**Kick-off: hot-swap tray for 2.5-inch drives**

Our server customer needs a tray that lets a technician change a drive from the cold aisle, without tools, while the server runs. Volume is 300,000 a year. It is a mid-priced product, so cost counts, but a tray that jams costs more.

**Drive (SFF-8201):** 69.6 to 70.1 mm wide, 100.45 long, 7 to 15 high. M3 side holes lie 14 and 90.6 from the connector end, 3 above the base. Screws may enter 2 mm. The connector needs up to 60 N over its last 4 mm, in or out.

**Bay (fixed):**
- 17 mm high, and 78 wide over side grooves 7.6 above the drive's base. Ledges below the grooves stand 37.2 from the middle; above the grooves there is room out to 39.
- At the right front is a post to work against, its inner edge also 37.2 from the middle. With the drive home, its front face is 19 mm ahead of the drive's front end and its rear face 15.5 mm. Behind it there is room out to 41.
- Two status LEDs sit 4 mm behind the drive, 36.9 left of the middle, 8.9 and 11.7 above its base.

**Targets**
- Front no more than 26 mm ahead of the drive; empty mass 50 g at most.
- One-finger release at 10 N or less. The handle then comes out by itself, stays out however the tray is held, and leaves 25 mm for fingers.
- 20 N at most on the handle to plug or unplug.
- Earth contacts to the bay above and below, 10 mm apart at most. No opening in the front shield over 5 mm wide.
- Air for a 12 W drive at 15 K rise.
- Both signals visible in front, 7 mm apart or more, without mixing. The tray gets no power.
- Plastics to V-0; 500 swaps.

We make pressed and moulded hardware. Tools may have two slides at most, and the line does no welding or gluing.

**Design reasoning**

Sizes are in mm. x runs from the drive's middle, y rearward from the back of the tray's front wall, and z up from the drive's base.

## What the bay and the drive leave

- Half the widest drive is 35.05 and the ledge stands at 37.2, so each side has 2.15 for rail, screw heads and play.
- A 15 high drive in a 17 high bay leaves 2 in all.
- The worst hand load is plugging: 60 N at the connector against 20 N allowed. The handle must multiply by at least three, after friction.
- Air: 12 W / (1.2 kg/m³ × 1005 J/kgK × 15 K) = 0.66 l/s.

## Decisions

**1. An open U with no floor.** A steel floor 70 × 100 × 0.8 weighs 44 g, nearly the whole allowance, and takes height from the earth contacts. The drive is stiff, so it ties the two rails together once screwed in. Moulded rails would fit, but the front would still need a metal shield. I choose one stamping in 0.8 galvanised steel.

**2. Rails 70.2 apart inside.** This clears the widest drive by 0.1. The outer faces are at 35.9. Countersinks take flat M3 screws 2.8 long, with small 4.6 heads, which enter the drive by 2.8 - 0.8 = 2.0. Guide edges folded out to 38.8 give 77.6 in the 78 grooves.

**3. The two rails fold from different edges.** The left rail bends back from the front wall. The right one bends down from the top flange, so that its front end becomes an end wall beside the lever, slotted for the lever's claws. An M2 screw ties its lower part to a tapped tab of the front wall. The tab ends at y 5.3 and the drive begins at 5.65.

**4. A cam lever works on the post.** A plain pull handle would need the full 60 N. The lever turns at x 31.4, 5.8 inside the post's edge, and its tip is 50.9 from the pivot.
- Shut, the hand needs 60 × 5.8 / 50.9 = 6.8 N. With 4 mm still to go, the claw's slope raises the effective arm to 8.1, which gives 9.5 N. Both are before friction.
- The claws reach x 36.9 with the lever open at 54 degrees, so they pass the post. They reach 40 when shut.
- On opening, the lever's heel pushes on the post's front face. Its arm is 7.7 at most: 60 × 7.7 / 50.9 = 9 N.

**5. Zinc for the lever, plastic for its face.** With 4 mm to go each claw carries about 37 N, 2.1 beyond its thin section of about 1.5 × 2.2. That is roughly 65 MPa, too much for PC-ABS and easy for zinc. The windowed face carries little, and in zinc it would add about 10 g and use up the mass margin. It is therefore a separate PC-ABS core, held between the lever's two cover plates by two rivets.

**6. A pivot through both flanges.** The pin carries about 75 N. On the smaller hole that is 38 / (1.9 × 0.8) = 25 MPa of bearing pressure. The pin's shoulder stands on the lower flange, so setting the tail does not pinch the lever.

**7. A pawl turns the button's push into a sideways release.** A hook on the button itself would have to move sideways, while a finger pushes straight in. The bell-crank pawl has its arm 8 from its axis. A push of 1.6 turns it about 13 degrees and moves the hook 1.9, against an overlap of 1.2 on the lever's lip. The middle of that overlap lies 0.1 from the pawl's axis, so a pull on the shut lever hardly turns the pawl. The button spring gives about 2 N at rest and 4 N pressed, in line with the button.

**8. A torsion spring throws the lever out.** It gives 193000 × 0.4⁴ / (64 × 3.4 × 5.7) = 4.0 N mm per radian, legs included. Wound 45 degrees at the open stop, that is 3.1 N mm. The lever's weight takes an estimated 2. With the drive still plugged in, the spring brings the tip out only about 12, until the heel meets the post. The hand does the rest.

**9. Sprung fingers for earthing.** Nine fingers above and nine below stand 1.4 proud of the flanges. A 17 high bay leaves 1.0 each side, so each finger gives 0.4. They belong to one stainless strip, whose back plate has the same vents as the wall.

**10. Vents and windows.** Eighteen holes of 3.9 × 4.2 give 290 mm². The lever's three windows narrow to about 250 mm², where 0.66 l/s moves at 2.6 m/s. A 15 high drive leaves less, about 2 × 70 = 140 mm² above and below it: 4.7 m/s.

**11. A light pipe for the signals.** With no power in the tray, light must travel 127 mm from the LEDs to the face. One PC moulding has two paths of 2 × 1.8, joined only by six bridges 1.1 long. Two separate pipes would need twice the fixing. The lower path drops at the front, so the windows are 8.4 apart.

## How each piece is made at 300,000 a year

- **Frame:** progressive die. One thickness, inside bend radius 0.8, reliefs beside bends, and strips of at least 0.8 between vents.
- **Earthing spring:** progressive die from hard 301 strip, 0.15 thick. Bends of 1.2 radius avoid cracks.
- **Lever:** zinc die casting with a front and a rear slide, 2 degrees of draft, tumbled and painted.
- **Core, housing, button:** PC-ABS V0 mouldings with 0.6 degrees of draft on most walls. The core and the button need two slides each, the housing none.
- **Pawl:** PA66 V0, two plain halves.
- **Light pipe:** PC in a polished mould.
- **Pivot pin and rivets:** cold-headed, set at assembly.
- **Springs:** coiled from 301 wire.
- **Bought:** M2 × 2.5 wafer-head screw, 2.2 × 8 tapping screw, four M3 drive screws packed loose.

## Putting it together

1. Screw the right rail to its tab.
2. Snap the earthing spring into the flanges from behind.
3. Lay the light pipe on the left rail and heat-stake its pegs.
4. Snap the button into the housing, lay the housing face down, and drop in the pawl with its spring.
5. Lower the frame onto the housing. The front wall closes the pawl's slots and its tang enters the spring. Drive the housing screw from behind.
6. Slide the core into the lever and roll over the rivets.
7. Hold the torsion spring in the lever with a slave pin. Push the lever in while a hook through the last vent draws the long leg through.
8. Push the pivot pin through, which drives out the slave pin, and spin its tail.

## Verdict on every target

| Target | Result |
|---|---|
| Drive 69.6 to 70.1 wide, 7 to 15 high, screws 2 deep | Met: 70.2 between rails, 2.0 deep |
| Bay 78 × 17, ledges at 37.2 | Met over the guides (77.6), over the pin (16.1 high) and under the guides (36.9). A latch housing out to 37.2 would leave no play, so housing and lower flange end at 36.9 too: 0.3 free, against 0.2 at the guides |
| Front 26 ahead of the drive | Met: 23.2, lever shut, over the button |
| 50 g | Met: 41 g |
| Release at 10 N | 4 N from the spring; friction at the hook to be tested |
| Handle comes out and stays out | **Missed** in part: with the drive plugged in, the tip comes out only about 12 by itself. Staying out: 3.1 N mm, less with the play taken up, against an estimated 2; to be tested |
| 25 mm for fingers | Met fully open: the tip stands about 30 ahead of the latch housing. **Missed** at the first pull: about 3. 25 would take about 43 degrees up to the post and 40 beyond, where a pull has hardly any arm. Does the customer accept 12 out and 3 free? |
| 20 N to plug or unplug over 4 mm | Under 10 N before friction; travel about 5 each way; to be tested |
| Contacts 10 apart | Met along the row (8.3 at most) and at the right end. Eight fingers would leave 13 bare there, by the pivot; the ninth, at x 27.5, cuts this to 35.9 - 27.5 - 1.6 = 6.8. Pressed, it clears the lever's hub by about 0.4; at 28.1 that would be about 0.1 |
| No opening over 5 wide | Vents met. **Missed** where the light pipe passes the wall (about 6): the earthing spring's back plate must run on over this opening, its fit round the pipe to be worked out. Met beside the right rail, where the gap is 1.8 wide: with the screw's tab only 7.4 up it would be 6.8 high, so the tab runs up to 9.6 and leaves 14.2 - 9.6 = 4.6 below the top flange. Met in the bend between the second and third fingers: a pitch of 8.3 would leave 5.1, so they stand 8.1 apart: 8.1 - 3.2 = 4.9, with 0.2 left to the pawl's bearing |
| 12 W at 15 K | Air ways provided, the narrowest past a 15 high drive; pressure drop to be tested |
| Two signals 7 apart, unmixed | 8.4 met; mixing, and brightness at the windows, to be tested |
| V-0 | Met for housing, button, core and pawl. Acetal would slide better in the pawl but misses V-0, so the pawl is a V-0 polyamide, its wear to be tested. The light pipe's grade is still open |
| 500 swaps | To be tested |
| No jamming | Met in the guides: the post pushes about 37 off the middle and the guides bear at least 76 apart, so the tray would lock only at a friction of 76 / (2 × 37) = 1.0, above that of steel on steel |
| Swap without tools | Met for a drive already in its tray. Screwing a drive into a tray takes a screwdriver at the bench |
| Two slides, no welding or glue | Met |
| Mid-priced | Not costed; prices of pieces and tools have to be worked out before release |

The main weak spot is the empty tray. A rail's root has a section modulus of 7.8 × 0.8² / 6 = 0.83 mm³, so at 250 MPa about 2 N sideways at the tip, 104 away, starts to bend it for good. This stays open. A gusset pressed into the bend, with an outward bead beside it that runs on past the start of the guide edge, would stiffen the root; their sizes have to be worked out, and the customer asked how empty trays are handled. In any case trays must be packed so that nothing leans on the rails.

The longer back plate, the rail's gusset and bead, and any change to the handle, are not yet in the model that follows. Each step here holds up its release:

1. Fit the earthing spring's back plate round the light pipe.
2. Test the pawl's wear and settle the light pipe's grade.
3. Get the customer's answer on the handle and on empty trays, and size the rail's gusset and bead.
4. Pass the tests that the table leaves open.
5. Work out the prices of pieces and tools.

design.py (build123d, millimetres) builds the pieces and their assembly, and ends with product, the parts list, where each made piece names the folder of its shop programs. Its other words: bodies: what moves as one, the first standing still; joins: how the copies of a body hold; joints: a tree, each at 0 in the pose drawn; after: joints that move first; holds_by: the pair that keeps a setting, or hand, or load; flexible: thin and springy; stops: copies that meet at the end of a range; followers: pushed along until they touch; springs: their two ends; order: each copy with the way it comes from, and how far; show: about six seconds of the product at work; stands: false if it is held, hung or bolted down; mounted: what a wall, door or bench holds; set: formed after fitting; part_of: the larger machine; yearly: how many are made in a year; spec: the ratings, loads, sizes and flows of such a product; tools: tool points with their payload.

FILE: design.py
"""The four M3 drive screws are packed loose."""

from math import cos, radians, sin, tan

from build123d import *


DRAFT, DIE_DRAFT = 0.6, 2  # plastics, zinc
FIT = 0.1

# Frame, one stamping. x = 0 is the drive's middle, y = 0 the back of the channel, z = 0 the drive's base.
SHEET, BEND_R, CORNER = 0.8, 0.8, 0.4
BEND = SHEET + BEND_R
RELIEF, RELIEF_DEPTH = 1, 0.4  # beside a bend: width, and how far it passes the bend
HEIGHT = 15
MID = HEIGHT / 2
FRONT, EAR, LEFT, FLANGE_END, WALL_X = -9.6, -11.6, -36.9, -2.6, 33.3  # edges of the flanges and the rear wall
NOTCH = BEND + RELIEF_DEPTH
PIVOT_X, PIVOT_Y = 31.4, -9
VENT_W, VENT_H, VENT_R, VENT_PITCH, VENT_X, VENT_Z = 3.9, 4.2, 0.4, 4.75, -13.05, 2.5
VENTS = [(VENT_X + i * VENT_PITCH, MID + j * VENT_Z) for i in range(9) for j in (-1, 1)]  # more open than the lever
SCREW_X, SCREW_HOLE_D = -30.5, 2.4  # housing screw
TANG_W, TANG_L = 2.2, 2.4  # lanced tang in the button spring's bore

# Rails
RAIL_IN = 35.1  # SFF-8201: the drive is 69.85 +-0.25 wide
HOLE_Y, HOLE_PITCH, HOLE_Z = 15.5, 76.6, 3  # SFF-8201 side holes, M3; the drive begins 9.85 before the first
DRIVE_HOLES = [(HOLE_Y, HOLE_Z), (HOLE_Y + HOLE_PITCH, HOLE_Z)]
DRIVE_HOLE_D, DRIVE_SINK_D = 3.4, 4.6  # SFF-8201: flush M3 screws with undercut heads, 2.8 long at most, enter the 2 that a 7 mm drive allows
# The bay is the server maker's own: its wall is grooved for the guide edges and the stop tab. Its ledges, and the post that
# claws and heel work on, stand 37.2 from the middle; under the guide edges nothing reaches past 36.9.
RAIL_H, RAIL_END, ROOT_H, GUIDE_OUT = 8, 105.5, 7.8, 38.8
RAIL_OUT = RAIL_IN + SHEET
ROOT_X, WEB_H, GUIDE_IN = RAIL_OUT - BEND, RAIL_H - BEND, RAIL_OUT + BEND_R  # where bends begin
STOP_Y0, STOP_Y1, STOP_Z, STOP_OUT = 1.2, 3, 11.8, 37.7
RIGHT_GUIDE_Y0, RIGHT_GUIDE_Y1 = STOP_Y1 + RELIEF, 108.5  # the guide edge begins within the screw's clamp
PEGS = [(53, HOLE_Z), (99, HOLE_Z)]
PEG_D, PEG_HOLE_D, PEG_SINK_D, LUG_GAP = 1.6, 1.9, 2.8, 7
LEFT_GUIDES = [(6, PEGS[0][0] - LUG_GAP / 2), (PEGS[0][0] + LUG_GAP / 2, 95.5)]  # parted for the light pipe's front lug
SMALL_HOLES, SMALL_HOLE_D = [(78.5, 4.2), (82, 4.2)], 1.2
TIE_Y, TIE_Z, TIE_D, TIE_HOLE_D, TIE_L = 3.1, 4, 2, 2.4, 2.5  # M2 screw that ties the right rail to the rear wall
TAB_Z0, TAB_Z1, TAB_END, COLLAR_H = NOTCH, 9.6, 5.3, 0.7  # its tab, with as high a collar as the sheet gives; it also closes the shield beside the rail

# EMI spring, and its slots and windows in the channel
FOIL, FINGER_W, FINGER_R, CREST = 0.15, 3.2, 1.2, 16.25
FINGER_PITCH, FOURTH_FINGER = 6.75, -5.65
# The third finger stands 0.2 from the pawl's bearing; the last keeps clear of the lever's hub
FINGERS = [-29, -20.7, -12.6, *[FOURTH_FINGER + i * FINGER_PITCH for i in range(5)], 27.5]
PLATE_X0, PLATE_X1, PLATE_H = -33, 29.8, 10.6  # back plate
FINGER_PATH = [(0, MID + PLATE_H / 2), (0, 13.6), (-4.5, CREST), (-6.2, CREST), (-6.6, 14.6), (-5.6, 13.6)]  # inside, (y, z)
FINGER_PRELOAD = 3  # degrees; the tips pull on the bars behind their slots
SLOT_W, SLOT_Y, SLOT_DEPTH, SLOT_EXTRA, WINDOW_FRONT, TOOTH_END = 3.9, -6.7, 1, 1.6, -5, -2.8
SLOTS = [(FINGERS[0] + SLOT_EXTRA / 2, SLOT_W + SLOT_EXTRA), *[(x, SLOT_W) for x in FINGERS[1:]]]  # (middle, width)
WINDOWS = [(x - SLOT_W / 2, x + SLOT_W / 2) for x in FINGERS]
WALL_WINDOWS = [WINDOWS[0], (WINDOWS[1][0], WINDOWS[2][1]), *WINDOWS[3:]]  # the second and third are one in the bend

# Button housing. x and y as for the frame; z = 0 is half its height.
FACE, SHOULDER, COLLAR_END = -17, FRONT, -8
HOUSING_X0, HOUSING_X1, CORNER_X, JAMB_Y, WALL = -36.9, -14.4, -20.4, -8.5, 1.1
SLANT = [(CORNER_X, FACE), (HOUSING_X1 - WALL, JAMB_Y)]
PANEL_X, PANEL_W, PANEL_H, PANEL_DEPTH = -33.8, 4.8, 12.6, 0.3
LAMP_X, LAMP_Z, DOT_D, DOT_DEPTH = -34, 4.2, 2, 0.15
FUNNEL, LEAD_IN = 0.5, 0.5  # for the light pipe's noses, and into the channel
PLUG_H, ROOM_H, BEARING_H, BEARING_X, PANEL_BACK, BOSS_D, PILOT_D = 13.2, 10.8, 8.4, -18.8, -15.5, 4.4, 1.85

# Button, pawl and their spring
BUTTON_X, BUTTON_W, BUTTON_H, BUTTON_T, BUTTON_PROUD, BUTTON_GAP, STROKE = -25, 9, 10.5, 2.4, 0.5, 0.5, 1.6
BUTTON_BACK = FACE - BUTTON_PROUD + BUTTON_T
POCKET_X, POCKET_FLOOR = BUTTON_X - BUTTON_W / 2 - BUTTON_GAP, BUTTON_BACK + STROKE
ROOM_FLOOR = POCKET_FLOOR + 1
LEG_W, LEG_OUT, LEG_ROOT, LEG_TIP, BARB_OUT, BARB_L, STEM_D, PLAY = 3.6, 5.2, 4, 4.3, 5.9, 1.6, 2.2, 0.15
SLEEVE_D, SLEEVE_FRONT, SLEEVE_END = 4.3, POCKET_FLOOR - 0.9, -9.1  # guides the stem over 5.3
CHEEK_T, CHEEK_LOW, CHEEK_HIGH, CHEEK_END = 1.2, 3, 4.9, COLLAR_END + BARB_L + STROKE  # guide the legs over 7 to 8.7, below the EMI fingers' tips
PAWL_X, PAWL_Y, PAWL_H, PAWL_SWING, HUB_D, TRUNNION_D, TRUNNION_H = -17, -2.35, 3.6, 13, 2.8, 1.6, 10.8
ARM_END, ARM_FRONT, ARM_BACK = -9.9, -6.45, -4.45  # the button's arm, from the pawl's axis
HOOK_TIP, HOOK_THROAT, HOOK_BACK, HOOK_FRONT, CATCH_Y = 0.7, -0.9, -3.3, -9.95, -8.4  # the hook, likewise
COIL_D, COIL_WIRE, COIL_TURNS, COIL_FREE = 3.8, 0.4, 5, 7.6  # 2 N at rest, 4 N pressed
COIL_FITTED = -SHEET - PAWL_Y - ARM_BACK

# Lever and its core, drawn shut about the pivot
OPEN = 54
LEVER_FRONT, LEVER_BACK, LEVER_TIP, TIP_BACK = FACE - PIVOT_Y, -1.4, -50.9, -47.1
LEVER_HEEL, HEEL_BACK, HEEL_ROOT, PLATE_IN = 5.2, -5.6, 0.2, 6.1
WEB_X0, WEB_X1, WEB_FRONT, WEB_RAMP = -1.6, 4, -6.4, 1.2  # joins the two plates' heels behind the core
CLAW_TIP, CLAW_FRONT, CLAW_NOSE_R = 8.6, -0.8, 0.5  # the claws reach x = 36.9 open and 40 shut
CLAW_LOW, CLAW_HIGH, CLAW_PLAY, CLAW_SLOT_END = 1.9, 3.5, 0.3, -1.6
LAND_Y = EAR + 0.15  # the end wall's middle land stands back by the knuckle's draft, so that all three lands stop it
WINDOW_X, WINDOW_W, WINDOW_H, WINDOW_PITCH, FLARE_LEFT, FLARE_RIGHT = -25.9, 10.7, 9, 12, 1.3, 2.8
GRILLE_X0, GRILLE_X1 = WINDOW_X - WINDOW_PITCH - WINDOW_W / 2, WINDOW_X + WINDOW_PITCH + WINDOW_W / 2
CORE_FRONT, CORE_BACK, RIB_FRONT = LEVER_FRONT + FIT, 1.1, -2.8
TONGUE_W, TONGUE_H, TONGUE_FLARE = 10.2, 12, 6  # the tongues go in between the frame's flanges
CORE_HOLE_D, CORE_WEB = 2, 2  # round each rivet the core is hollow but for a web at half its height
CORE_POCKETS = [[(-48.4, -6.5, 0.4), (-44.1, -6.5, 0.4), (-43.5, -3.9, 0.4), (-46.9, -3.9, 0.4)],
                [(-8.1, -6.4, 0.4), (-5.4, -6.4, 0.4), (-5.4, -3.9, 1), (-9.4, -3.9, 0.4)]]
BADGE_X0, BADGE_X1, BADGE_H, BADGE_DEPTH, DISH_X, DISH_D = -6.9, 3, 10.4, 0.3, -3.2, 3.6
KNUCKLE_H, KNUCKLE_R, BORE_D, SPRING_ROOM_X, SPRING_ROOM_Y = 13, 2.6, 2.7, -4.2, -2.3
POST_X, LIP_TIP, LIP_FRONT, LIP_BACK = -46.9, -48.9, PAWL_Y + CATCH_Y + 2 * PLAY - PIVOT_Y, JAMB_Y - PIVOT_Y  # latch lip

# Rivets, pivot pin and lever spring
RIVETS = [(GRILLE_X0 - 2, -5), (GRILLE_X1 + 2, -5)]
RIVET_HEAD_D, RIVET_HEAD_H, PIN_HEAD_D, PIN_HEAD_H = 3.2, 0.55, 4, 0.6
CROSS_L, CROSS_W, CROSS_DEPTH = 1.6, 0.4, 0.2
RIVET_D, RIVET_BORE, RIVET_BORE_END, RIVET_SET_D, RIVET_SET_H = 1.8, 1.2, -6.4, 2.8, 0.35  # semi-tubular, the tail rolled over
PIN_D, PIN_TAIL_D, PIN_SET_D, PIN_SET_H = 2.5, 1.9, 3, 0.5
TORSION_WIRE, TORSION_R, TORSION_PITCH, TORSION_PRELOAD = 0.4, 1.7, 0.55, 45
# Free, the long leg points square at the rear wall: as the handle goes in, a hook through the last vent winds it and draws it in.
TORSION_START, TORSION_WRAP, LEVER_LEG, FRAME_LEG = 41, 5 * 360 + 71, 3.7, 11.5

# Light pipe, in the frame's coordinates
PIPE_W, PIPE_H, PIPE_END, PIPE_BEND_R = 2, 1.8, 109, 5
PIPE_X = -RAIL_OUT - PIPE_W / 2
PIPE_FRONT, PIPE_LOW, PIPE_HIGH = FACE + PANEL_DEPTH, RAIL_H + PIPE_H / 2, MID + LAMP_Z
PIPE_PLAN = [(LAMP_X, FACE), (LAMP_X, -2.2), (PIPE_X, 4.2), (PIPE_X, PIPE_END + 1)]
PIPE_DROP = [(PIPE_FRONT, MID - LAMP_Z), (-13, MID - LAMP_Z), (-2, PIPE_LOW), (PIPE_END, PIPE_LOW)]  # lower path
BRIDGES, BRIDGE_L = (11, 27, 53, 66, 81, 107), 1.1  # too short for a guided ray to cross to the other path
PADDLE_L, PADDLE_Z = 4, 5.5  # the paddle is slit between the two inlets
RIB_Y0, RIB_Y1, RIB_H, RIB_DIP = 3.5, 103, 0.9, 81
LUG_W, LUG_RAMP, PEG_L = 5.6, 30, 1.3  # the lugs, and their pegs before staking

# The frame's flat faces, as corners (a, b) or (a, b, radius)
FLANGE_FRONT = [(LEFT, FRONT, CORNER), (PIVOT_X - 3.2, FRONT, CORNER), (PIVOT_X - 0.9, EAR, CORNER)]
FLANGE_BACK = [(WALL_X, -BEND), *[corner for i, (x0, x1) in reversed(list(enumerate(WINDOWS))) for corner in (
    (x1, TOOTH_END, CORNER) if i == 1 else (x1, -BEND), (x1, WINDOW_FRONT, CORNER),
    (x0, WINDOW_FRONT, CORNER), (x0, TOOTH_END, CORNER) if i == 2 else (x0, -BEND))], (-WALL_X, -BEND)]
TOP_FLANGE = [*FLANGE_FRONT, (ROOT_X, EAR), (ROOT_X, -NOTCH), (WALL_X, -NOTCH, 0.3), *FLANGE_BACK, (-WALL_X, -NOTCH, 0.3),
              (-WALL_X - RELIEF, -NOTCH, CORNER), (-WALL_X - RELIEF, 1, CORNER), (LEFT, 1, CORNER)]
BOTTOM_FLANGE = [*FLANGE_FRONT, (RAIL_OUT, EAR, CORNER), (RAIL_OUT, FLANGE_END, CORNER), (WALL_X, FLANGE_END, CORNER), *FLANGE_BACK[:-2],
                 (WINDOWS[0][0], FLANGE_END, CORNER), (LEFT, FLANGE_END, CORNER)]
WALL_FOOT = [(-WALL_X, BEND), *[corner for x0, x1 in WALL_WINDOWS for corner in (
    (x0, BEND), (x0, NOTCH, 0.3), (x1, NOTCH, 0.3), (x1, BEND))], (WALL_X, BEND)]
REAR_WALL = [(WINDOWS[0][0], 0, CORNER), *WALL_FOOT[2:], (WALL_X, TAB_Z0, 0.2), (RAIL_IN - BEND, TAB_Z0), (RAIL_IN - BEND, TAB_Z1), (WALL_X, TAB_Z1, 0.2),
             *[(x, HEIGHT - z, *radius) for x, z, *radius in WALL_FOOT[::-1]],
             (-WALL_X, ROOT_H, CORNER), (-ROOT_X, ROOT_H), (-ROOT_X, 0)]  # the left rail's root has its full height
TIE_TAB = [(BEND_R, TAB_Z0), (TAB_END, TAB_Z0, CORNER), (TAB_END, TAB_Z1, CORNER), (BEND_R, TAB_Z1)]
RELIEF_Z = WEB_H - RELIEF_DEPTH
LEFT_RAIL = [(BEND_R, 0), (RAIL_END, 0, 2), (RAIL_END, ROOT_H, 0.8), *[corner for y0, y1 in LEFT_GUIDES[::-1] for corner in (
    (y1 + RELIEF, ROOT_H, CORNER), (y1 + RELIEF, RELIEF_Z, CORNER), (y1, RELIEF_Z, 0.3), (y1, WEB_H),
    (y0, WEB_H), (y0, RELIEF_Z, 0.3), (y0 - RELIEF, RELIEF_Z, CORNER), (y0 - RELIEF, ROOT_H, CORNER))], (BEND_R, ROOT_H)]
LEFT_EDGES = [[(-GUIDE_IN, y0), (-GUIDE_IN, y1), (-GUIDE_OUT, y1, 1), (-GUIDE_OUT, y0, 1)] for y0, y1 in LEFT_GUIDES]
UPPER_SLOT = [(EAR, MID + CLAW_HIGH + CLAW_PLAY, CORNER), (CLAW_SLOT_END, MID + CLAW_HIGH + CLAW_PLAY, CORNER),
              (CLAW_SLOT_END, MID + CLAW_LOW - CLAW_PLAY, CORNER), (LAND_Y, MID + CLAW_LOW - CLAW_PLAY, CORNER)]
RIGHT_RAIL = [(EAR, HEIGHT - BEND), *UPPER_SLOT, *[(y, HEIGHT - z, radius) for y, z, radius in UPPER_SLOT[::-1]],
              (EAR, 1, CORNER), (-NOTCH, 1, CORNER), (-NOTCH, 0, CORNER), (RAIL_END, 0, 2), (RAIL_END, 4, 2), (RIGHT_GUIDE_Y1, RELIEF_Z),
              (RIGHT_GUIDE_Y1, WEB_H), (RIGHT_GUIDE_Y0, WEB_H), (RIGHT_GUIDE_Y0, RELIEF_Z, 0.3), (STOP_Y1, RELIEF_Z, CORNER),
              (STOP_Y1, STOP_Z - BEND), (STOP_Y0, STOP_Z - BEND), (STOP_Y0, STOP_Z - NOTCH, 0.3), (STOP_Y0 - RELIEF, STOP_Z - NOTCH, CORNER),
              (STOP_Y0 - RELIEF, HEIGHT - NOTCH, CORNER), (-NOTCH, HEIGHT - NOTCH, 0.3), (-NOTCH, HEIGHT - BEND)]
RIGHT_GUIDE = [(GUIDE_IN, RIGHT_GUIDE_Y0), (GUIDE_IN + 0.9, RIGHT_GUIDE_Y0, CORNER), (GUIDE_IN + 0.9, HOLE_Y, 2), (GUIDE_OUT, HOLE_Y + 3, 2),
               (GUIDE_OUT, RIGHT_GUIDE_Y1 - 5, 2), (GUIDE_IN + 0.4, RIGHT_GUIDE_Y1), (GUIDE_IN, RIGHT_GUIDE_Y1)]
STOP_TAB = [(GUIDE_IN, STOP_Y0), (STOP_OUT, STOP_Y0, CORNER), (STOP_OUT, STOP_Y1, CORNER), (GUIDE_IN, STOP_Y1)]


def outline(corners, mode=Mode.ADD):
    """Adds a polygon to the open sketch; a corner's third number is its radius."""
    with BuildSketch() as shape:
        Polygon(*[c[:2] for c in corners], align=None)
        for radius in sorted({c[2] for c in corners if len(c) == 3}):
            vertices = shape.vertices()
            fillet([vertices.sort_by_distance((*c[:2], 0))[0] for c in corners if c[2:] == (radius,)], radius)
    add(shape.sketch, mode=mode)


def span(a0, a1, height, mode=Mode.ADD):
    """Adds a rectangle from a0 to a1, centred in its height, to the open sketch."""
    with Locations(((a0 + a1) / 2, 0)):
        Rectangle(a1 - a0, height, mode=mode)


def across(y):
    """The plane (x, z) at y; it faces the front."""
    return Plane.XZ.offset(-y)


def fold(start, length, first, second):
    """A right-angled bend of the frame. Its axis runs from start, the positive way; first and second point from the axis to its two ends."""
    plane = Plane(start, x_dir=first, z_dir=Vector(first).cross(Vector(second)))
    with BuildSketch(plane) as section:
        Circle(BEND)
        Circle(BEND_R, mode=Mode.SUBTRACT)
        Rectangle(BEND, BEND, align=Align.MIN, mode=Mode.INTERSECT)
    extrude(section.sketch, length, dir=[abs(v) for v in plane.z_dir])


def shut(x, y):
    """Where a point of the frame lies on the open lever."""
    return tuple(Vector(x - PIVOT_X, y - PIVOT_Y).rotate(Axis.Z, -OPEN))[:2]


def sheet(plane, corners):
    """A flat face of the frame."""
    with BuildSketch(plane) as face:
        outline(corners)
    extrude(face.sketch, SHEET)


def sunk_holes(x, side, places, hole_d, sink_d):
    """Countersunk holes in a rail, from its face at x, which looks to that side."""
    with Locations(*[Plane((x, y, z), z_dir=(side, 0, 0)) for y, z in places]):
        CounterSinkHole(hole_d / 2, sink_d / 2, SHEET, 90)


def vents():
    """Cuts the vents and the housing screw's hole out of the open sketch."""
    with Locations(*VENTS):
        RectangleRounded(VENT_W, VENT_H, VENT_R, mode=Mode.SUBTRACT)
    with Locations((SCREW_X, MID)):
        Circle(SCREW_HOLE_D / 2, mode=Mode.SUBTRACT)

def channel():
    with BuildPart() as part:
        fold((-WALL_X, -BEND, HEIGHT - BEND), 2 * WALL_X, (0, 1, 0), (0, 0, 1))
        fold((WINDOWS[0][1], -BEND, BEND), WALL_X - WINDOWS[0][1], (0, 1, 0), (0, 0, -1))
        with BuildSketch():
            for x0, x1 in WALL_WINDOWS:
                span(x0, x1, 4 * BEND)
        extrude(amount=HEIGHT, mode=Mode.SUBTRACT)
        # Tab with the tapped collar of the rail screw
        fold((RAIL_IN - BEND, BEND_R, TAB_Z0), TAB_Z1 - TAB_Z0, (1, 0, 0), (0, -1, 0))
        sheet(Plane.YZ.offset(RAIL_IN - SHEET), TIE_TAB)
        with Locations(Plane((RAIL_IN, TIE_Y, TIE_Z), z_dir=(1, 0, 0))):
            Cylinder((TIE_D + SHEET) / 2, SHEET + COLLAR_H, align=(Align.CENTER, Align.CENTER, Align.MAX))
            Hole(TIE_D / 2, SHEET + COLLAR_H)
        # Rear wall, with the tang that seats the button spring
        with BuildSketch(across(0)):
            outline(REAR_WALL)
            vents()
            with Locations((BUTTON_X, MID - TANG_L / 2)):
                Rectangle(TANG_W, TANG_L, mode=Mode.SUBTRACT)
        extrude(amount=SHEET)
        low, high, tip = MID - SHEET / 2, MID + SHEET / 2, -SHEET / 2 - TANG_L
        with BuildSketch(Plane.YZ.offset(BUTTON_X)):
            outline([(0, high), (0, low, CORNER), (tip, low), (tip, high)])
        extrude(amount=TANG_W / 2, both=True)
        # Flanges, with the pivot holes and the fingers' slots and windows
        for corners, z, pin in ((TOP_FLANGE, HEIGHT - SHEET, PIN_D), (BOTTOM_FLANGE, 0, PIN_TAIL_D)):
            with BuildSketch(Plane.XY.offset(z)):
                outline(corners)
                with Locations((PIVOT_X, PIVOT_Y)):
                    Circle((pin + FIT) / 2, mode=Mode.SUBTRACT)
                for x, width in SLOTS:
                    with Locations((x, SLOT_Y)):
                        RectangleRounded(width, SLOT_DEPTH, 0.2, mode=Mode.SUBTRACT)
            extrude(amount=SHEET)
    return part.part


def left_rail():
    """Bent back from the rear wall; the light pipe lies on its guide edge."""
    with BuildPart() as part:
        fold((-ROOT_X, BEND_R, 0), ROOT_H, (-1, 0, 0), (0, -1, 0))
        sheet(Plane.YZ.offset(-RAIL_OUT), LEFT_RAIL)
        for (y0, y1), edge in zip(LEFT_GUIDES, LEFT_EDGES):
            fold((-GUIDE_IN, y0, WEB_H), y1 - y0, (1, 0, 0), (0, 0, 1))
            sheet(Plane.XY.offset(RAIL_H - SHEET), edge)
        with Locations(*[Plane((-RAIL_IN, y, z), z_dir=(1, 0, 0)) for y, z in SMALL_HOLES]):
            Hole(SMALL_HOLE_D / 2, SHEET)
        sunk_holes(-RAIL_OUT, -1, DRIVE_HOLES, DRIVE_HOLE_D, DRIVE_SINK_D)
        sunk_holes(-RAIL_IN, 1, PEGS, PEG_HOLE_D, PEG_SINK_D)
    return part.part

def right_rail():
    """Bent down from the top flange; its front is the end wall, slotted for the claws."""
    with BuildPart() as part:
        fold((ROOT_X, EAR, HEIGHT - BEND), -NOTCH - EAR, (1, 0, 0), (0, 0, 1))
        sheet(Plane.YZ.offset(RAIL_IN), RIGHT_RAIL)
        fold((GUIDE_IN, RIGHT_GUIDE_Y0, WEB_H), RIGHT_GUIDE_Y1 - RIGHT_GUIDE_Y0, (-1, 0, 0), (0, 0, 1))
        sheet(Plane.XY.offset(RAIL_H - SHEET), RIGHT_GUIDE)
        fold((GUIDE_IN, STOP_Y0, STOP_Z - BEND), STOP_Y1 - STOP_Y0, (-1, 0, 0), (0, 0, 1))
        sheet(Plane.XY.offset(STOP_Z - SHEET), STOP_TAB)
        sunk_holes(RAIL_OUT, 1, DRIVE_HOLES, DRIVE_HOLE_D, DRIVE_SINK_D)
        sunk_holes(RAIL_OUT, 1, PEGS[:1], PEG_HOLE_D, PEG_SINK_D)
        with Locations(Plane((RAIL_OUT, TIE_Y, TIE_Z), z_dir=(1, 0, 0))):
            Hole(TIE_HOLE_D / 2, SHEET)
    return part.part


def make_frame():
    with BuildPart() as frame:
        add([channel(), left_rail(), right_rail()])
    return frame.part


def make_emi_spring():
    with BuildPart() as spring:
        with BuildSketch(*[Plane.YZ.offset(x) for x in FINGERS]):
            with BuildLine():
                FilletPolyline(*FINGER_PATH, radius=FINGER_R)
                offset(amount=FOIL, side=Side.RIGHT)
            make_face()
        extrude(amount=FINGER_W / 2, both=True)
        mirror(about=Plane.XY.offset(MID))
        with BuildSketch(across(FOIL)):
            with Locations(((PLATE_X0 + PLATE_X1) / 2, MID)):
                RectangleRounded(PLATE_X1 - PLATE_X0, PLATE_H, VENT_R)
            vents()
        extrude(amount=FOIL)
    return spring.part


def housing_rooms():
    """The two rooms that open to the back: one for the latch, one that funnels the light pipe's noses into their windows."""
    with BuildPart() as rooms:
        with BuildSketch(across(COLLAR_END)):
            span(LEFT + WALL, BEARING_X, ROOM_H)
            span(BEARING_X, HOUSING_X1 - WALL, BEARING_H)
        extrude(amount=COLLAR_END - ROOM_FLOOR, taper=DRAFT)
        with BuildSketch(across(ROOM_FLOOR)):
            span(LEFT + WALL + FIT, POCKET_X - WALL, ROOM_H - 2 * FIT)
        extrude(amount=ROOM_FLOOR - PANEL_BACK, taper=DRAFT)
        for side in (-1, 1):
            for flare in (FUNNEL, 0):
                with BuildSketch(across(PANEL_BACK - FUNNEL + flare)), Locations((LAMP_X, side * (LAMP_Z - 0.45 * flare))):
                    Rectangle(PIPE_W + 2 * FIT + 2 * flare, PIPE_H + 2 * FIT + flare)
            loft()
    return rooms.part


def make_button_housing():
    with BuildPart() as housing:
        # Nose, and the collar that fits between the flanges
        with BuildSketch(across(SHOULDER)):
            span(HOUSING_X0, HOUSING_X1, HEIGHT)
        extrude(amount=SHOULDER - FACE, taper=DRAFT)
        chamfer(housing.edges().group_by(Axis.Y)[0], 0.3)
        with BuildSketch(across(SHOULDER)):
            span(LEFT, HOUSING_X1, PLUG_H)
        extrude(amount=SHOULDER - COLLAR_END)
        add(housing_rooms(), mode=Mode.SUBTRACT)
        # Left wall, pawl bearing and screw boss
        with BuildSketch(across(COLLAR_END)):
            span(LEFT, LEFT + WALL, PLUG_H)
        extrude(amount=COLLAR_END + 2.5, taper=DRAFT)
        chamfer(housing.edges().group_by(Axis.Y)[-1].filter_by(Axis.X), LEAD_IN)
        with BuildSketch(across(COLLAR_END)):
            span(BEARING_X, HOUSING_X1, PLUG_H)
            span(BEARING_X, HOUSING_X1 - WALL, BEARING_H, Mode.SUBTRACT)
        extrude(amount=COLLAR_END + SHEET, taper=DRAFT)
        chamfer(housing.edges().group_by(Axis.Y)[-1].filter_by(Axis.X).sort_by(SortBy.LENGTH)[-2:], LEAD_IN)
        with BuildSketch(), Locations((PAWL_X, PAWL_Y + 2)):
            SlotCenterToCenter(4, TRUNNION_D + 2 * FIT, rotation=90)
        extrude(amount=TRUNNION_H / 2 + PLAY, both=True, mode=Mode.SUBTRACT)
        with BuildSketch(across(-SHEET)), Locations((SCREW_X, 0)):
            Circle(BOSS_D / 2 - FIT)
        extrude(amount=-SHEET - PANEL_BACK, taper=-DRAFT)
        with BuildSketch(across(-SHEET)), Locations((SCREW_X, 0)):
            Circle(PILOT_D / 2)
        extrude(amount=-SHEET - ROOM_FLOOR, taper=DRAFT, mode=Mode.SUBTRACT)
        # Slanted side, through which the pawl's hook looks out
        with BuildSketch():
            outline([*SLANT, (0, JAMB_Y), (0, FACE)])
        extrude(amount=HEIGHT, both=True, mode=Mode.SUBTRACT)
        # Button pocket, with the ways for the legs
        with BuildSketch(across(FACE)) as pocket:
            span(POCKET_X, 0, BUTTON_H + 2 * BUTTON_GAP)
            fillet(pocket.vertices(), 0.8)
        extrude(amount=FACE - POCKET_FLOOR, taper=DRAFT, mode=Mode.SUBTRACT)
        with BuildSketch(across(ROOM_FLOOR)), Locations((BUTTON_X, 0)):
            Rectangle(LEG_W + 2 * FIT, 2 * (LEG_OUT + FIT))
            Rectangle(LEG_W + 2 * FIT, 2 * LEG_ROOT - 1, mode=Mode.SUBTRACT)
        extrude(amount=ROOM_FLOOR - POCKET_FLOOR, mode=Mode.SUBTRACT)
        # The button's guides: a cheek on either side of each leg, and a sleeve round the stem
        for high, end in ((CHEEK_HIGH, CHEEK_END), (ROOM_H / 2 + FIT, COLLAR_END)):
            with BuildSketch(across(ROOM_FLOOR)), Locations((BUTTON_X, 0)), GridLocations(LEG_W + 2 * FIT + CHEEK_T, CHEEK_LOW + high, 2, 2):
                Rectangle(CHEEK_T, high - CHEEK_LOW)
            extrude(amount=ROOM_FLOOR - end, taper=DRAFT)
        for end in (SLEEVE_FRONT, SLEEVE_END):
            with BuildSketch(across(ROOM_FLOOR)), Locations((BUTTON_X, 0)):
                Circle(SLEEVE_D / 2)
            extrude(amount=ROOM_FLOOR - end, taper=DRAFT)
        with BuildSketch(across(SLEEVE_FRONT)), Locations((BUTTON_X, 0)):
            Circle(STEM_D / 2 + FIT)
        extrude(amount=SLEEVE_FRONT - SLEEVE_END, taper=DRAFT, mode=Mode.SUBTRACT)
        # Status panel, with two windows and a blind dot between them
        with BuildSketch(across(FACE)), Locations((PANEL_X, 0)):
            RectangleRounded(PANEL_W, PANEL_H, 0.4)
        extrude(amount=-PANEL_DEPTH, mode=Mode.SUBTRACT)
        with BuildSketch(across(FACE)), Locations((LAMP_X, -LAMP_Z), (LAMP_X, LAMP_Z)):
            Rectangle(PIPE_W + 2 * FIT, PIPE_H + 2 * FIT)
        extrude(amount=FACE - PANEL_BACK, mode=Mode.SUBTRACT)
        with Locations(Plane((LAMP_X, FACE, 0), z_dir=(0, -1, 0))):
            Hole(DOT_D / 2, PANEL_DEPTH + DOT_DEPTH)
    return housing.part


def make_button():
    """The stem works the pawl; the barbs of the two legs end the way back."""
    with BuildPart() as button:
        with BuildSketch(across(BUTTON_BACK)):
            RectangleRounded(BUTTON_W, BUTTON_H, 0.6)
        extrude(amount=BUTTON_T, taper=DRAFT)
        fillet(button.edges().group_by(Axis.Y)[0], 0.4)
        stem_root = SLEEVE_FRONT - STROKE - FIT
        with Locations(Plane((0, BUTTON_BACK, 0), z_dir=(0, 1, 0))):
            Hole(SLEEVE_D / 2 + 2 * PLAY, BUTTON_BACK - stem_root)
        with BuildSketch(across(stem_root)):
            Circle(STEM_D / 2)
        extrude(amount=stem_root - PAWL_Y - ARM_FRONT, taper=DRAFT)
        fillet(button.edges().group_by(Axis.Y)[-1], 0.9)
        with BuildSketch(Plane.YZ):
            outline([(BUTTON_BACK, LEG_ROOT), (COLLAR_END + BARB_L, LEG_TIP), (COLLAR_END + BARB_L, LEG_OUT), (COLLAR_END + 0.2, BARB_OUT),
                     (COLLAR_END, BARB_OUT), (COLLAR_END, LEG_OUT), (BUTTON_BACK, LEG_OUT)])
            mirror(about=Plane.XZ)
        extrude(amount=LEG_W / 2, both=True)
    return button.part


def make_pawl():
    """A bell crank: the button presses its arm back, and the hook swings clear of the lever's lip."""
    with BuildPart() as pawl:
        with BuildSketch():
            outline([(1.1, -0.7), (HOOK_THROAT, -5.6, 1), (HOOK_THROAT, CATCH_Y, 0.2), (HOOK_TIP, CATCH_Y), (HOOK_TIP, CATCH_Y - 0.3),
                     (HOOK_TIP - 1, HOOK_FRONT, 0.4), (HOOK_BACK, HOOK_FRONT, 0.8), (HOOK_BACK, ARM_FRONT, 0.6),
                     (ARM_END, ARM_FRONT, 0.8), (ARM_END, ARM_BACK), (-4, ARM_BACK, 1), (-1.1, 0.7)])
        extrude(amount=PAWL_H / 2)
        with BuildSketch():
            Circle(HUB_D / 2)
        extrude(amount=BEARING_H / 2 - PLAY, taper=DRAFT)
        with BuildSketch():
            Circle(TRUNNION_D / 2)
        extrude(amount=TRUNNION_H / 2)
        mirror(about=Plane.XY)
        # The spring's end coil wedges on this peg
        with BuildSketch(across(ARM_BACK)), Locations((BUTTON_X - PAWL_X, 0)):
            Circle(COIL_D / 2 - COIL_WIRE + 0.02)
        extrude(amount=-1.2, taper=10)
    return pawl.part


def make_button_spring():
    with BuildPart() as spring:
        with BuildSketch():
            Circle(COIL_D / 2)
            Circle(COIL_D / 2 - COIL_WIRE, mode=Mode.SUBTRACT)
        extrude(amount=COIL_FITTED)
    return spring.part


def tapered_gap(y, half, reach):
    """A room 2 x half high at y, which opens by the die's draft as it runs on by reach: corners (y, z)."""
    far = half + abs(reach) * sin(radians(DIE_DRAFT))
    return [(y, -half), (y + reach, -far), (y + reach, far), (y, half)]


def knuckle():
    """The upper half of the lever's hub, with the face that stops on the frame's end wall, the heel's web and a cam claw."""
    web_back = HEEL_BACK + PLATE_IN * tan(radians(DIE_DRAFT))
    web_root = (LAND_Y - PIVOT_Y - web_back * cos(radians(OPEN))) / sin(radians(OPEN))
    with BuildPart() as part:
        with BuildSketch():
            outline([(GRILLE_X1, LEVER_FRONT), (LEVER_HEEL, LEVER_FRONT), (LEVER_HEEL, web_back), (web_root, web_back, 0.4),
                     (*shut(RAIL_IN - 1, LAND_Y), 0.4), (KNUCKLE_R, -1, 2), (KNUCKLE_R, KNUCKLE_R, 1.8), (-2, KNUCKLE_R, 1.8),
                     (-4.4, LEVER_BACK + 0.3, 1), (GRILLE_X1, LEVER_BACK + 0.3)])
        extrude(amount=KNUCKLE_H / 2)
        draft(part.faces().filter_by(Plane.XY, reverse=True), Plane.XY, DIE_DRAFT)
        # Room for the core
        with BuildSketch():
            outline([(GRILLE_X1, RIB_FRONT), (SPRING_ROOM_X - FIT, RIB_FRONT, 1.9), (SPRING_ROOM_X, HEEL_BACK), (WEB_X0, HEEL_BACK),
                     (WEB_X0 + WEB_RAMP, WEB_FRONT), (WEB_X1, WEB_FRONT), (WEB_X1, web_back),
                     (LEVER_HEEL, web_back), (LEVER_HEEL, LEVER_FRONT), (GRILLE_X1, LEVER_FRONT)])
        extrude(amount=KNUCKLE_H / 2, mode=Mode.SUBTRACT)
        with BuildSketch(Plane.XY.offset(CLAW_LOW)):
            outline([(0, SPRING_ROOM_Y), (2, SPRING_ROOM_Y), (4.5, CLAW_FRONT, 2), (CLAW_TIP, CLAW_FRONT, CLAW_NOSE_R),
                     (CLAW_TIP, CLAW_FRONT + 2 * CLAW_NOSE_R, CLAW_NOSE_R), (0.8, KNUCKLE_R - 0.2)])
        extrude(amount=CLAW_HIGH - CLAW_LOW)
    return part.part

def make_lever():
    """One zinc casting: two cover plates, joined by ribs and the knuckle. The upper half is drawn and mirrored."""
    with BuildPart() as lever:
        # Cover plate
        with BuildSketch(Plane.XY.offset(PLATE_IN)):
            outline([(LEVER_TIP, LEVER_FRONT, 0.6), (LEVER_HEEL, LEVER_FRONT, 1), (LEVER_HEEL, HEEL_BACK, 0.6),
                     (HEEL_ROOT, HEEL_BACK, 1.5), (-3.6, LEVER_BACK, 1), (TIP_BACK, LEVER_BACK, 0.6)])
        extrude(amount=MID - PLATE_IN)
        draft(lever.faces().filter_by(Plane.XY, reverse=True), Plane.XY.offset(PLATE_IN), DIE_DRAFT)
        fillet(lever.edges().group_by(Axis.Z)[-1], 0.4)
        with BuildSketch(Plane.YZ):
            outline(tapered_gap(LEVER_BACK, PLATE_IN, -10))
        extrude(amount=LEVER_TIP, both=True, mode=Mode.SUBTRACT)
        with Locations(*[(x, y, MID) for x, y in RIVETS]):
            CounterBoreHole((RIVET_D + FIT) / 2, RIVET_HEAD_D / 2 + PLAY, RIVET_HEAD_H)
        add(knuckle())
        with Locations((0, 0, KNUCKLE_H / 2)):
            CounterSinkHole(BORE_D / 2, BORE_D / 2 + 0.25, counter_sink_angle=60)
        # Ribs behind the core's dividers, and the tip's post with the latch lip
        with BuildSketch(), Locations((0, (RIB_FRONT + LEVER_BACK) / 2)):
            span(POST_X, GRILLE_X0, LEVER_BACK - RIB_FRONT)
            with Locations((WINDOW_X - WINDOW_PITCH / 2, 0), (WINDOW_X + WINDOW_PITCH / 2, 0)):
                Rectangle(WINDOW_PITCH - WINDOW_W, LEVER_BACK - RIB_FRONT)
        extrude(amount=KNUCKLE_H / 2)
        with BuildSketch():
            outline([(LIP_TIP, LIP_FRONT), (GRILLE_X0 - 0.6, LIP_FRONT), (GRILLE_X0 - 0.6, LIP_BACK, 0.4),
                     (LIP_TIP + 1.3, LIP_BACK, 0.4), (LIP_TIP, LIP_FRONT + 0.4)])
        extrude(amount=PAWL_H / 2)
        mirror(about=Plane.XY)
        with BuildSketch(Plane.YZ.offset(SPRING_ROOM_X)):
            outline(tapered_gap(SPRING_ROOM_Y, CLAW_LOW, 10))
        extrude(amount=2 * CLAW_TIP, mode=Mode.SUBTRACT)
    return lever.part


def core_windows():
    """The three air ways; the outer two flare toward the front."""
    with BuildPart() as windows:
        with BuildSketch(across(RIB_FRONT)), Locations((WINDOW_X, 0)), GridLocations(WINDOW_PITCH, 0, 3, 1):
            RectangleRounded(WINDOW_W, WINDOW_H, 0.3)
        extrude(amount=RIB_FRONT - LEVER_FRONT, taper=-DRAFT)
        with BuildSketch():
            outline([(GRILLE_X0, LEVER_FRONT), (GRILLE_X1, LEVER_FRONT),
                     (GRILLE_X1 - FLARE_RIGHT, RIB_FRONT), (GRILLE_X0 + FLARE_LEFT, RIB_FRONT)])
        extrude(amount=MID, both=True, mode=Mode.INTERSECT)
    return windows.part


def core_pockets():
    """They hollow the core's two blocks from above and below."""
    with BuildPart() as pockets:
        with BuildSketch(Plane.XY.offset(CORE_WEB / 2)):
            for corners in CORE_POCKETS:
                outline(corners)
        extrude(amount=MID, taper=-DRAFT)
        mirror(about=Plane.XY)
    return pockets.part


def make_lever_core():
    """It seats on the lever's ribs, which take the thumb's push."""
    heel, tip = LEVER_HEEL - FIT, LEVER_TIP + 0.3
    slope = (TIP_BACK - LEVER_TIP) / (LEVER_BACK - LEVER_FRONT)
    with BuildPart() as core:
        with BuildSketch():
            outline([(tip, CORE_FRONT, 0.5), (heel, CORE_FRONT, 0.9), (heel, HEEL_BACK - FIT), (WEB_X1 + FIT, HEEL_BACK - FIT),
                     (WEB_X1 + FIT, WEB_FRONT - FIT), (WEB_X0 + WEB_RAMP - FIT, WEB_FRONT - FIT), (WEB_X0 - FIT, HEEL_BACK - FIT),
                     (SPRING_ROOM_X - PLAY, HEEL_BACK - FIT),
                     (SPRING_ROOM_X - 2 * PLAY, RIB_FRONT, 2), (tip + slope * (RIB_FRONT - CORE_FRONT), RIB_FRONT)])
            with Locations(*RIVETS):
                Circle(CORE_HOLE_D / 2, mode=Mode.SUBTRACT)
        extrude(amount=MID, both=True)
        with BuildSketch(Plane.YZ):
            outline(tapered_gap(LEVER_BACK, PLATE_IN - FIT, LEVER_FRONT))
        extrude(amount=LEVER_TIP, both=True, mode=Mode.INTERSECT)
        add(core_pockets(), mode=Mode.SUBTRACT)
        # Roof and floor of each window run on as tongues between the lever's ribs
        with BuildSketch(across(RIB_FRONT)), Locations((WINDOW_X, 0)), GridLocations(WINDOW_PITCH, 0, 3, 1):
            Rectangle(TONGUE_W, TONGUE_H)
        extrude(amount=RIB_FRONT - CORE_BACK, taper=DRAFT)
        with BuildSketch(across(RIB_FRONT)), Locations((WINDOW_X, 0)):
            Rectangle(GRILLE_X1 - GRILLE_X0, WINDOW_H)
        extrude(amount=RIB_FRONT - CORE_BACK, taper=-TONGUE_FLARE, mode=Mode.SUBTRACT)
        add(core_windows(), mode=Mode.SUBTRACT)
        # Badge recess with its round dish
        with BuildSketch(across(CORE_FRONT)):
            outline([(BADGE_X0, -BADGE_H / 2, 2.2), (BADGE_X1, -BADGE_H / 2, 0.4), (BADGE_X1, BADGE_H / 2, 0.4), (BADGE_X0, BADGE_H / 2, 2.2)])
        extrude(amount=-BADGE_DEPTH, mode=Mode.SUBTRACT)
        with Locations(Plane((DISH_X, CORE_FRONT, 0), z_dir=(0, -1, 0))):
            CounterBoreHole(0.55, DISH_D / 2, 2 * BADGE_DEPTH, 3 * BADGE_DEPTH)
    return core.part


def turned(corners):
    with BuildPart() as piece:
        with BuildSketch(Plane.XZ):
            outline(corners)
        revolve(axis=Axis.Z)
    return piece.part

RIVET_TOP = [(RIVET_D / 2, MID - RIVET_HEAD_H), (RIVET_HEAD_D / 2, MID - RIVET_HEAD_H), (RIVET_HEAD_D / 2, MID, 0.2), (0, MID)]
PIN_TOP = [(PIN_TAIL_D / 2, SHEET), (PIN_D / 2 - FIT, SHEET), (PIN_D / 2, SHEET + 0.3), (PIN_D / 2, HEIGHT), (PIN_HEAD_D / 2, HEIGHT),
           (PIN_HEAD_D / 2, HEIGHT + PIN_HEAD_H, 0.3), (0, HEIGHT + PIN_HEAD_H)]


def make_lever_rivet():
    seat = RIVET_HEAD_H - MID
    return turned([(0, RIVET_BORE_END), (RIVET_BORE / 2, RIVET_BORE_END), (RIVET_BORE / 2, seat - RIVET_SET_H, 0.3),
                   (RIVET_SET_D / 2, seat - RIVET_SET_H, 0.2), (RIVET_SET_D / 2, seat), (RIVET_D / 2, seat), *RIVET_TOP])


def cross_recess(z, length, width, depth):
    with BuildSketch(Plane.XY.offset(z)) as cross:
        Rectangle(length, width)
        Rectangle(width, length)
    extrude(cross.sketch, -depth, mode=Mode.SUBTRACT)


def make_pivot_pin(tail=((0, -PIN_SET_H), (PIN_SET_D / 2, -PIN_SET_H, 0.3), (PIN_SET_D / 2, 0), (PIN_TAIL_D / 2, 0))):
    with BuildPart() as pin:
        add(turned([*tail, *PIN_TOP]))
        cross_recess(HEIGHT + PIN_HEAD_H, CROSS_L, CROSS_W, CROSS_DEPTH)
    return pin.part


def torsion_path():
    """The lever spring's wire, from the leg on the frame to the leg on the lever."""
    height = TORSION_PITCH * TORSION_WRAP / 360
    with BuildLine() as path:
        coil = Helix(TORSION_PITCH, height, TORSION_R, center=(0, 0, -height / 2))
        PolarLine(coil @ 0, FRAME_LEG, -90)
        PolarLine(coil @ 1, LEVER_LEG, 90 + TORSION_WRAP)
    return Wire(path.edges()).rotate(Axis.X, 180).rotate(Axis.Z, TORSION_START)


def make_lever_spring():
    path = torsion_path()
    with BuildPart() as spring:
        with BuildSketch(Plane(path @ 0, z_dir=path % 0)):
            Circle(TORSION_WIRE / 2)
        sweep(path=path, is_frenet=True, transition=Transition.TRANSFORMED)
    return spring.part


def make_light_pipe(staked=True):
    top = PIPE_HIGH + PIPE_H / 2
    rib = top + RIB_H
    land = SHEET - (PEG_SINK_D - PEG_D) / 2
    peg = [(PEG_D / 2, land), (PEG_SINK_D / 2, SHEET), (0, SHEET)] if staked else [(PEG_D / 2, PEG_L), (0, PEG_L)]
    with BuildPart() as pipe:
        # Two light paths and their bridges; the upper path carries a rib
        with BuildSketch(Plane.YZ.offset(LAMP_X + PIPE_W)):
            with BuildLine():
                FilletPolyline(*PIPE_DROP, radius=PIPE_BEND_R)
                Line((PIPE_FRONT, PIPE_HIGH), (PIPE_END, PIPE_HIGH))
            trace(line_width=PIPE_H)
            with Locations(*[(y, (PIPE_LOW + PIPE_HIGH) / 2) for y in BRIDGES]):
                Rectangle(BRIDGE_L, PIPE_HIGH - PIPE_LOW)
            outline([(RIB_Y0, top), (RIB_Y1 + 1, top), (RIB_Y1, rib), (RIB_DIP + 2, rib), (RIB_DIP + 1, top + 0.3),
                     (RIB_DIP - 1, top + 0.3), (RIB_DIP - 2, rib), (RIB_Y0, rib)])
        extrude(amount=-4 * PIPE_W)
        with BuildSketch():
            with BuildLine():
                FilletPolyline(*PIPE_PLAN, radius=PIPE_BEND_R)
            trace(line_width=PIPE_W)
        extrude(amount=HEIGHT, mode=Mode.INTERSECT)
        # Paddle and lugs lie flat on the rail, clear of the bay's ledge, and their edges are ramps
        with BuildSketch(Plane.YZ.offset(-RAIL_OUT)):
            outline([(PIPE_END - PADDLE_L, PADDLE_Z, 1), (PIPE_END - 0.5, PADDLE_Z, 1), (PIPE_END, PIPE_LOW), (PIPE_END - PADDLE_L, PIPE_LOW)])
            for y, z in PEGS:
                y0, y1, foot = y - LUG_W / 2, y + LUG_W / 2, z - 2.5
                outline([(y0, foot, 1.5), (y1, foot, 1.5), (y1, PIPE_LOW), (y0, PIPE_LOW)])
        extrude(amount=-PIPE_W / 2, taper=LUG_RAMP)
        # Pegs, heat-staked flush in the rail's countersinks
        with Locations(*[Plane((-RAIL_OUT, y, z), z_dir=(1, 0, 0)) for y, z in PEGS]):
            add(turned([(0, 0), (PEG_D / 2, 0), *peg]))
    return pipe.part


def make_rail_screw():
    with BuildPart() as screw:  # M2 x 2.5, wafer head
        add(turned([(0, -TIE_L), (0.8, -TIE_L), (1, 0.2 - TIE_L), (1, 0), (1.75, 0), (1.75, 0.6, 0.3), (0, 0.6)]))
        cross_recess(0.6, 2, 0.5, 0.5)
    return screw.part


def make_housing_screw():
    with BuildPart() as screw:  # 2.2 x 8 pan head for plastics
        add(turned([(0, -8), (0.2, -8), (1.1, -6.2), (1.1, 0), (2.1, 0), (2.1, 1.8, 0.8), (0, 1.8)]))
        cross_recess(1.8, 2, 0.5, 1)
    return screw.part


LIFT = CREST + FOIL - HEIGHT  # the lower fingers touch the floor
AXIS_Z = LIFT + MID
tray = Location((0, 0, LIFT))
lever_place = Location((PIVOT_X, PIVOT_Y, AXIS_Z), (0, 0, OPEN))

if __name__ == "__main__":
    rivet = make_lever_rivet()
    assembly = Compound(children=[
        tray * make_frame(),  # Frame-1
        tray * make_emi_spring(),  # EMI spring-1
        tray * make_light_pipe(),  # Light pipe-1
        Location((RAIL_OUT, TIE_Y, LIFT + TIE_Z), (0, 90, 0)) * make_rail_screw(),  # Rail screw-1
        Location((0, 0, AXIS_Z)) * make_button_housing(),  # Button housing-1
        Location((SCREW_X, FOIL, AXIS_Z), (-90, 0, 0)) * make_housing_screw(),  # Housing screw-1
        Location((BUTTON_X, 0, AXIS_Z)) * make_button(),  # Button-1
        Location((PAWL_X, PAWL_Y, AXIS_Z)) * make_pawl(),  # Pawl-1
        Location((BUTTON_X, -SHEET, AXIS_Z), (90, 0, 0)) * make_button_spring(),  # Button spring-1
        lever_place * make_lever(),  # Lever-1
        lever_place * make_lever_core(),  # Lever core-1
        *[lever_place * Location(at) * rivet for at in RIVETS],  # Lever rivet
        Location((PIVOT_X, PIVOT_Y, LIFT)) * make_pivot_pin(),  # Pivot pin-1
        Location((PIVOT_X, PIVOT_Y, AXIS_Z)) * make_lever_spring(),  # Lever spring-1
    ])

pivot = Vector(PIVOT_X, PIVOT_Y, AXIS_Z)
product = {
    "name": "2.5-inch hot-swap drive tray",
    "yearly": 300000,
    "part_of": "rack server",
    "stands": False,
    "mounted": ["Frame-1"],  # it slides on the guides of a bay, which is the server's
    "pieces": {
        "Frame": {"folder": "frame", "material": "galvanised steel DX51D", "finish": "zinc steel", "threads": [
            {"male": False, "d": TIE_D, "pitch": 0.4, "from": [RAIL_IN, TIE_Y, TIE_Z], "to": [RAIL_IN - SHEET - COLLAR_H, TIE_Y, TIE_Z]}]},
        "EMI spring": {"folder": "emi_spring", "material": "stainless spring steel 301", "finish": "stainless steel", "flexible": True},
        "Light pipe": {"folder": "light_pipe", "material": "PC", "finish": "clear", "set": True},
        "Button housing": {"folder": "button_housing", "material": "PC-ABS V0", "finish": "black plastic"},
        "Button": {"folder": "button", "material": "PC-ABS V0", "finish": "black plastic"},
        "Pawl": {"folder": "pawl", "material": "PA66 V0", "finish": "black plastic"},
        "Button spring": {"folder": "button_spring", "material": "stainless spring steel 301", "finish": "stainless steel"},
        "Lever": {"folder": "lever", "material": "zinc", "finish": "#b9b8b6 paint"},
        "Lever core": {"folder": "lever_core", "material": "PC-ABS V0", "finish": "black plastic"},
        "Lever rivet": {"folder": "lever_rivet", "material": "aluminium 5052-H32", "finish": "aluminium", "set": True},
        "Pivot pin": {"folder": "pivot_pin", "material": "stainless steel 304", "finish": "stainless steel", "set": True},
        "Lever spring": {"folder": "lever_spring", "material": "stainless spring steel 301", "finish": "stainless steel", "flexible": True},
        "Rail screw": {"bought": "wafer-head screw M2 x 2.5, cross recess, thread lock", "material": "steel", "finish": "zinc steel", "grams": 0.12,
                       "threads": [{"male": True, "d": TIE_D, "pitch": 0.4, "from": [0, 0, 0], "to": [0, 0, -TIE_L]}]},
        "Housing screw": {"bought": "TAPPING 2.2x8"},
    },
    "bodies": {"frame": ["Frame-1"], "button": ["Button-1"], "pawl": ["Pawl-1"],
               "lever": ["Lever-1", "Lever core-1", "Lever rivet-1", "Lever rivet-2"]},
    "joins": [["EMI spring-1", "Frame-1", "snap"], ["Button-1", "Button housing-1", "snap"], ["Light pipe-1", "Frame-1", "stake"],
              ["Pivot pin-1", "Frame-1", "stake"], ["Lever rivet-1", "Lever-1", "stake"], ["Lever rivet-2", "Lever-1", "stake"]],
    "joints": [
        {"name": "button", "type": "slide", "on": "frame", "moves": "button", "at": [BUTTON_X, FACE, AXIS_Z], "axis": [0, 1, 0], "range": [0, STROKE]},
        {"name": "pawl", "type": "hinge", "on": "frame", "moves": "pawl", "at": [PAWL_X, PAWL_Y, AXIS_Z], "axis": [0, 0, -1], "range": [0, PAWL_SWING]},
        # At 0 the lever is open, at OPEN shut. Only opening needs the button; shutting rocks the pawl aside by itself
        {"name": "lever", "type": "hinge", "on": "frame", "moves": "lever", "at": pivot, "axis": [0, 0, -1], "range": [0, OPEN],
         "after": {"button": STROKE}, "holds_by": ["Pawl-1", "Lever-1"]},
    ],
    "followers": [{"joint": "pawl", "between": ["Pawl-1", "Button-1", "Lever-1"], "toward": -1}],
    "stops": [{"joint": "button", "at": 0, "between": ["Button-1", "Button housing-1"]},
              {"joint": "button", "at": STROKE, "between": ["Button-1", "Button housing-1"]},
              {"joint": "lever", "at": 0, "between": ["Lever-1", "Frame-1"]},
              {"joint": "lever", "at": OPEN, "between": ["Lever-1", "Button housing-1"]}],
    "springs": [{"copy": "Button spring-1", "from": ["frame", [BUTTON_X, -SHEET, AXIS_Z]], "to": ["pawl", [BUTTON_X, PAWL_Y + ARM_BACK, AXIS_Z]]},
                # The long leg bears on the vent's edge a little short of its tip
                {"copy": "Lever spring-1", "from": ["frame", pivot + torsion_path() @ 0], "to": ["lever", pivot + torsion_path() @ 1]}],
    "order": [
        {"put": ["Frame-1"]},
        {"put": ["Rail screw-1"], "from": [1, 0, 0], "travel": 8},
        {"put": ["EMI spring-1"], "from": [0, 1, 0], "travel": 12},
        {"put": ["Light pipe-1"], "from": [-1, 0, 0], "travel": 10},
        # The housing lies face down in a nest, and the frame is lowered onto it; the rear wall then closes the pawl's slots.
        {"group": "latch", "steps": [
            {"put": ["Button housing-1"]},
            {"put": ["Button-1"], "from": [0, -1, 0], "travel": 14},
            {"put": ["Pawl-1"], "from": [0, 1, 0], "travel": 14},
            {"put": ["Button spring-1"], "from": [0, 1, 0], "travel": 10}]},
        {"put": ["@latch"], "from": [0, -1, 0], "travel": 20},
        {"put": ["Housing screw-1"], "from": [0, 1, 0], "travel": 10},
        # A slave pin keeps the spring in the knuckle until the pivot pin's point pushes it out.
        {"group": "handle", "steps": [
            {"put": ["Lever-1"]},
            {"put": ["Lever core-1"], "from": [sin(radians(OPEN)), -cos(radians(OPEN)), 0], "travel": 12},
            {"put": ["Lever rivet-1", "Lever rivet-2"], "from": [0, 0, 1], "travel": 18},
            {"put": ["Lever spring-1"], "from": [0, 1, 0], "travel": 12}]},
        {"put": ["@handle"], "from": [0, -1, 0], "travel": 15},
        {"put": ["Pivot pin-1"], "from": [0, 0, 1], "travel": 20},
    ],
    "show": [{"move": {"lever": OPEN}, "seconds": 2}, {"move": {"button": STROKE}, "seconds": 1.2},
             {"move": {"lever": 0}, "seconds": 1.5}, {"move": {"button": 0}, "seconds": 0.8}],
    "spec": {
        "mates": [["Frame-1", "drive 2.5 bay"]],
        "swap": {"pull": [0, -1, 0], "grip": "Lever-1", "release": "button", "tools": False},
        "air": {"in": [0, -1, 0], "watts": 12, "rise": 15},  # the drive's heat
        "work": [{"drive": "button", "by": "finger", "out": "pawl", "travel": 12}],
        "loads": [{"joint": "lever", "newtons": 20}],
        "grams": 41,
    },
}
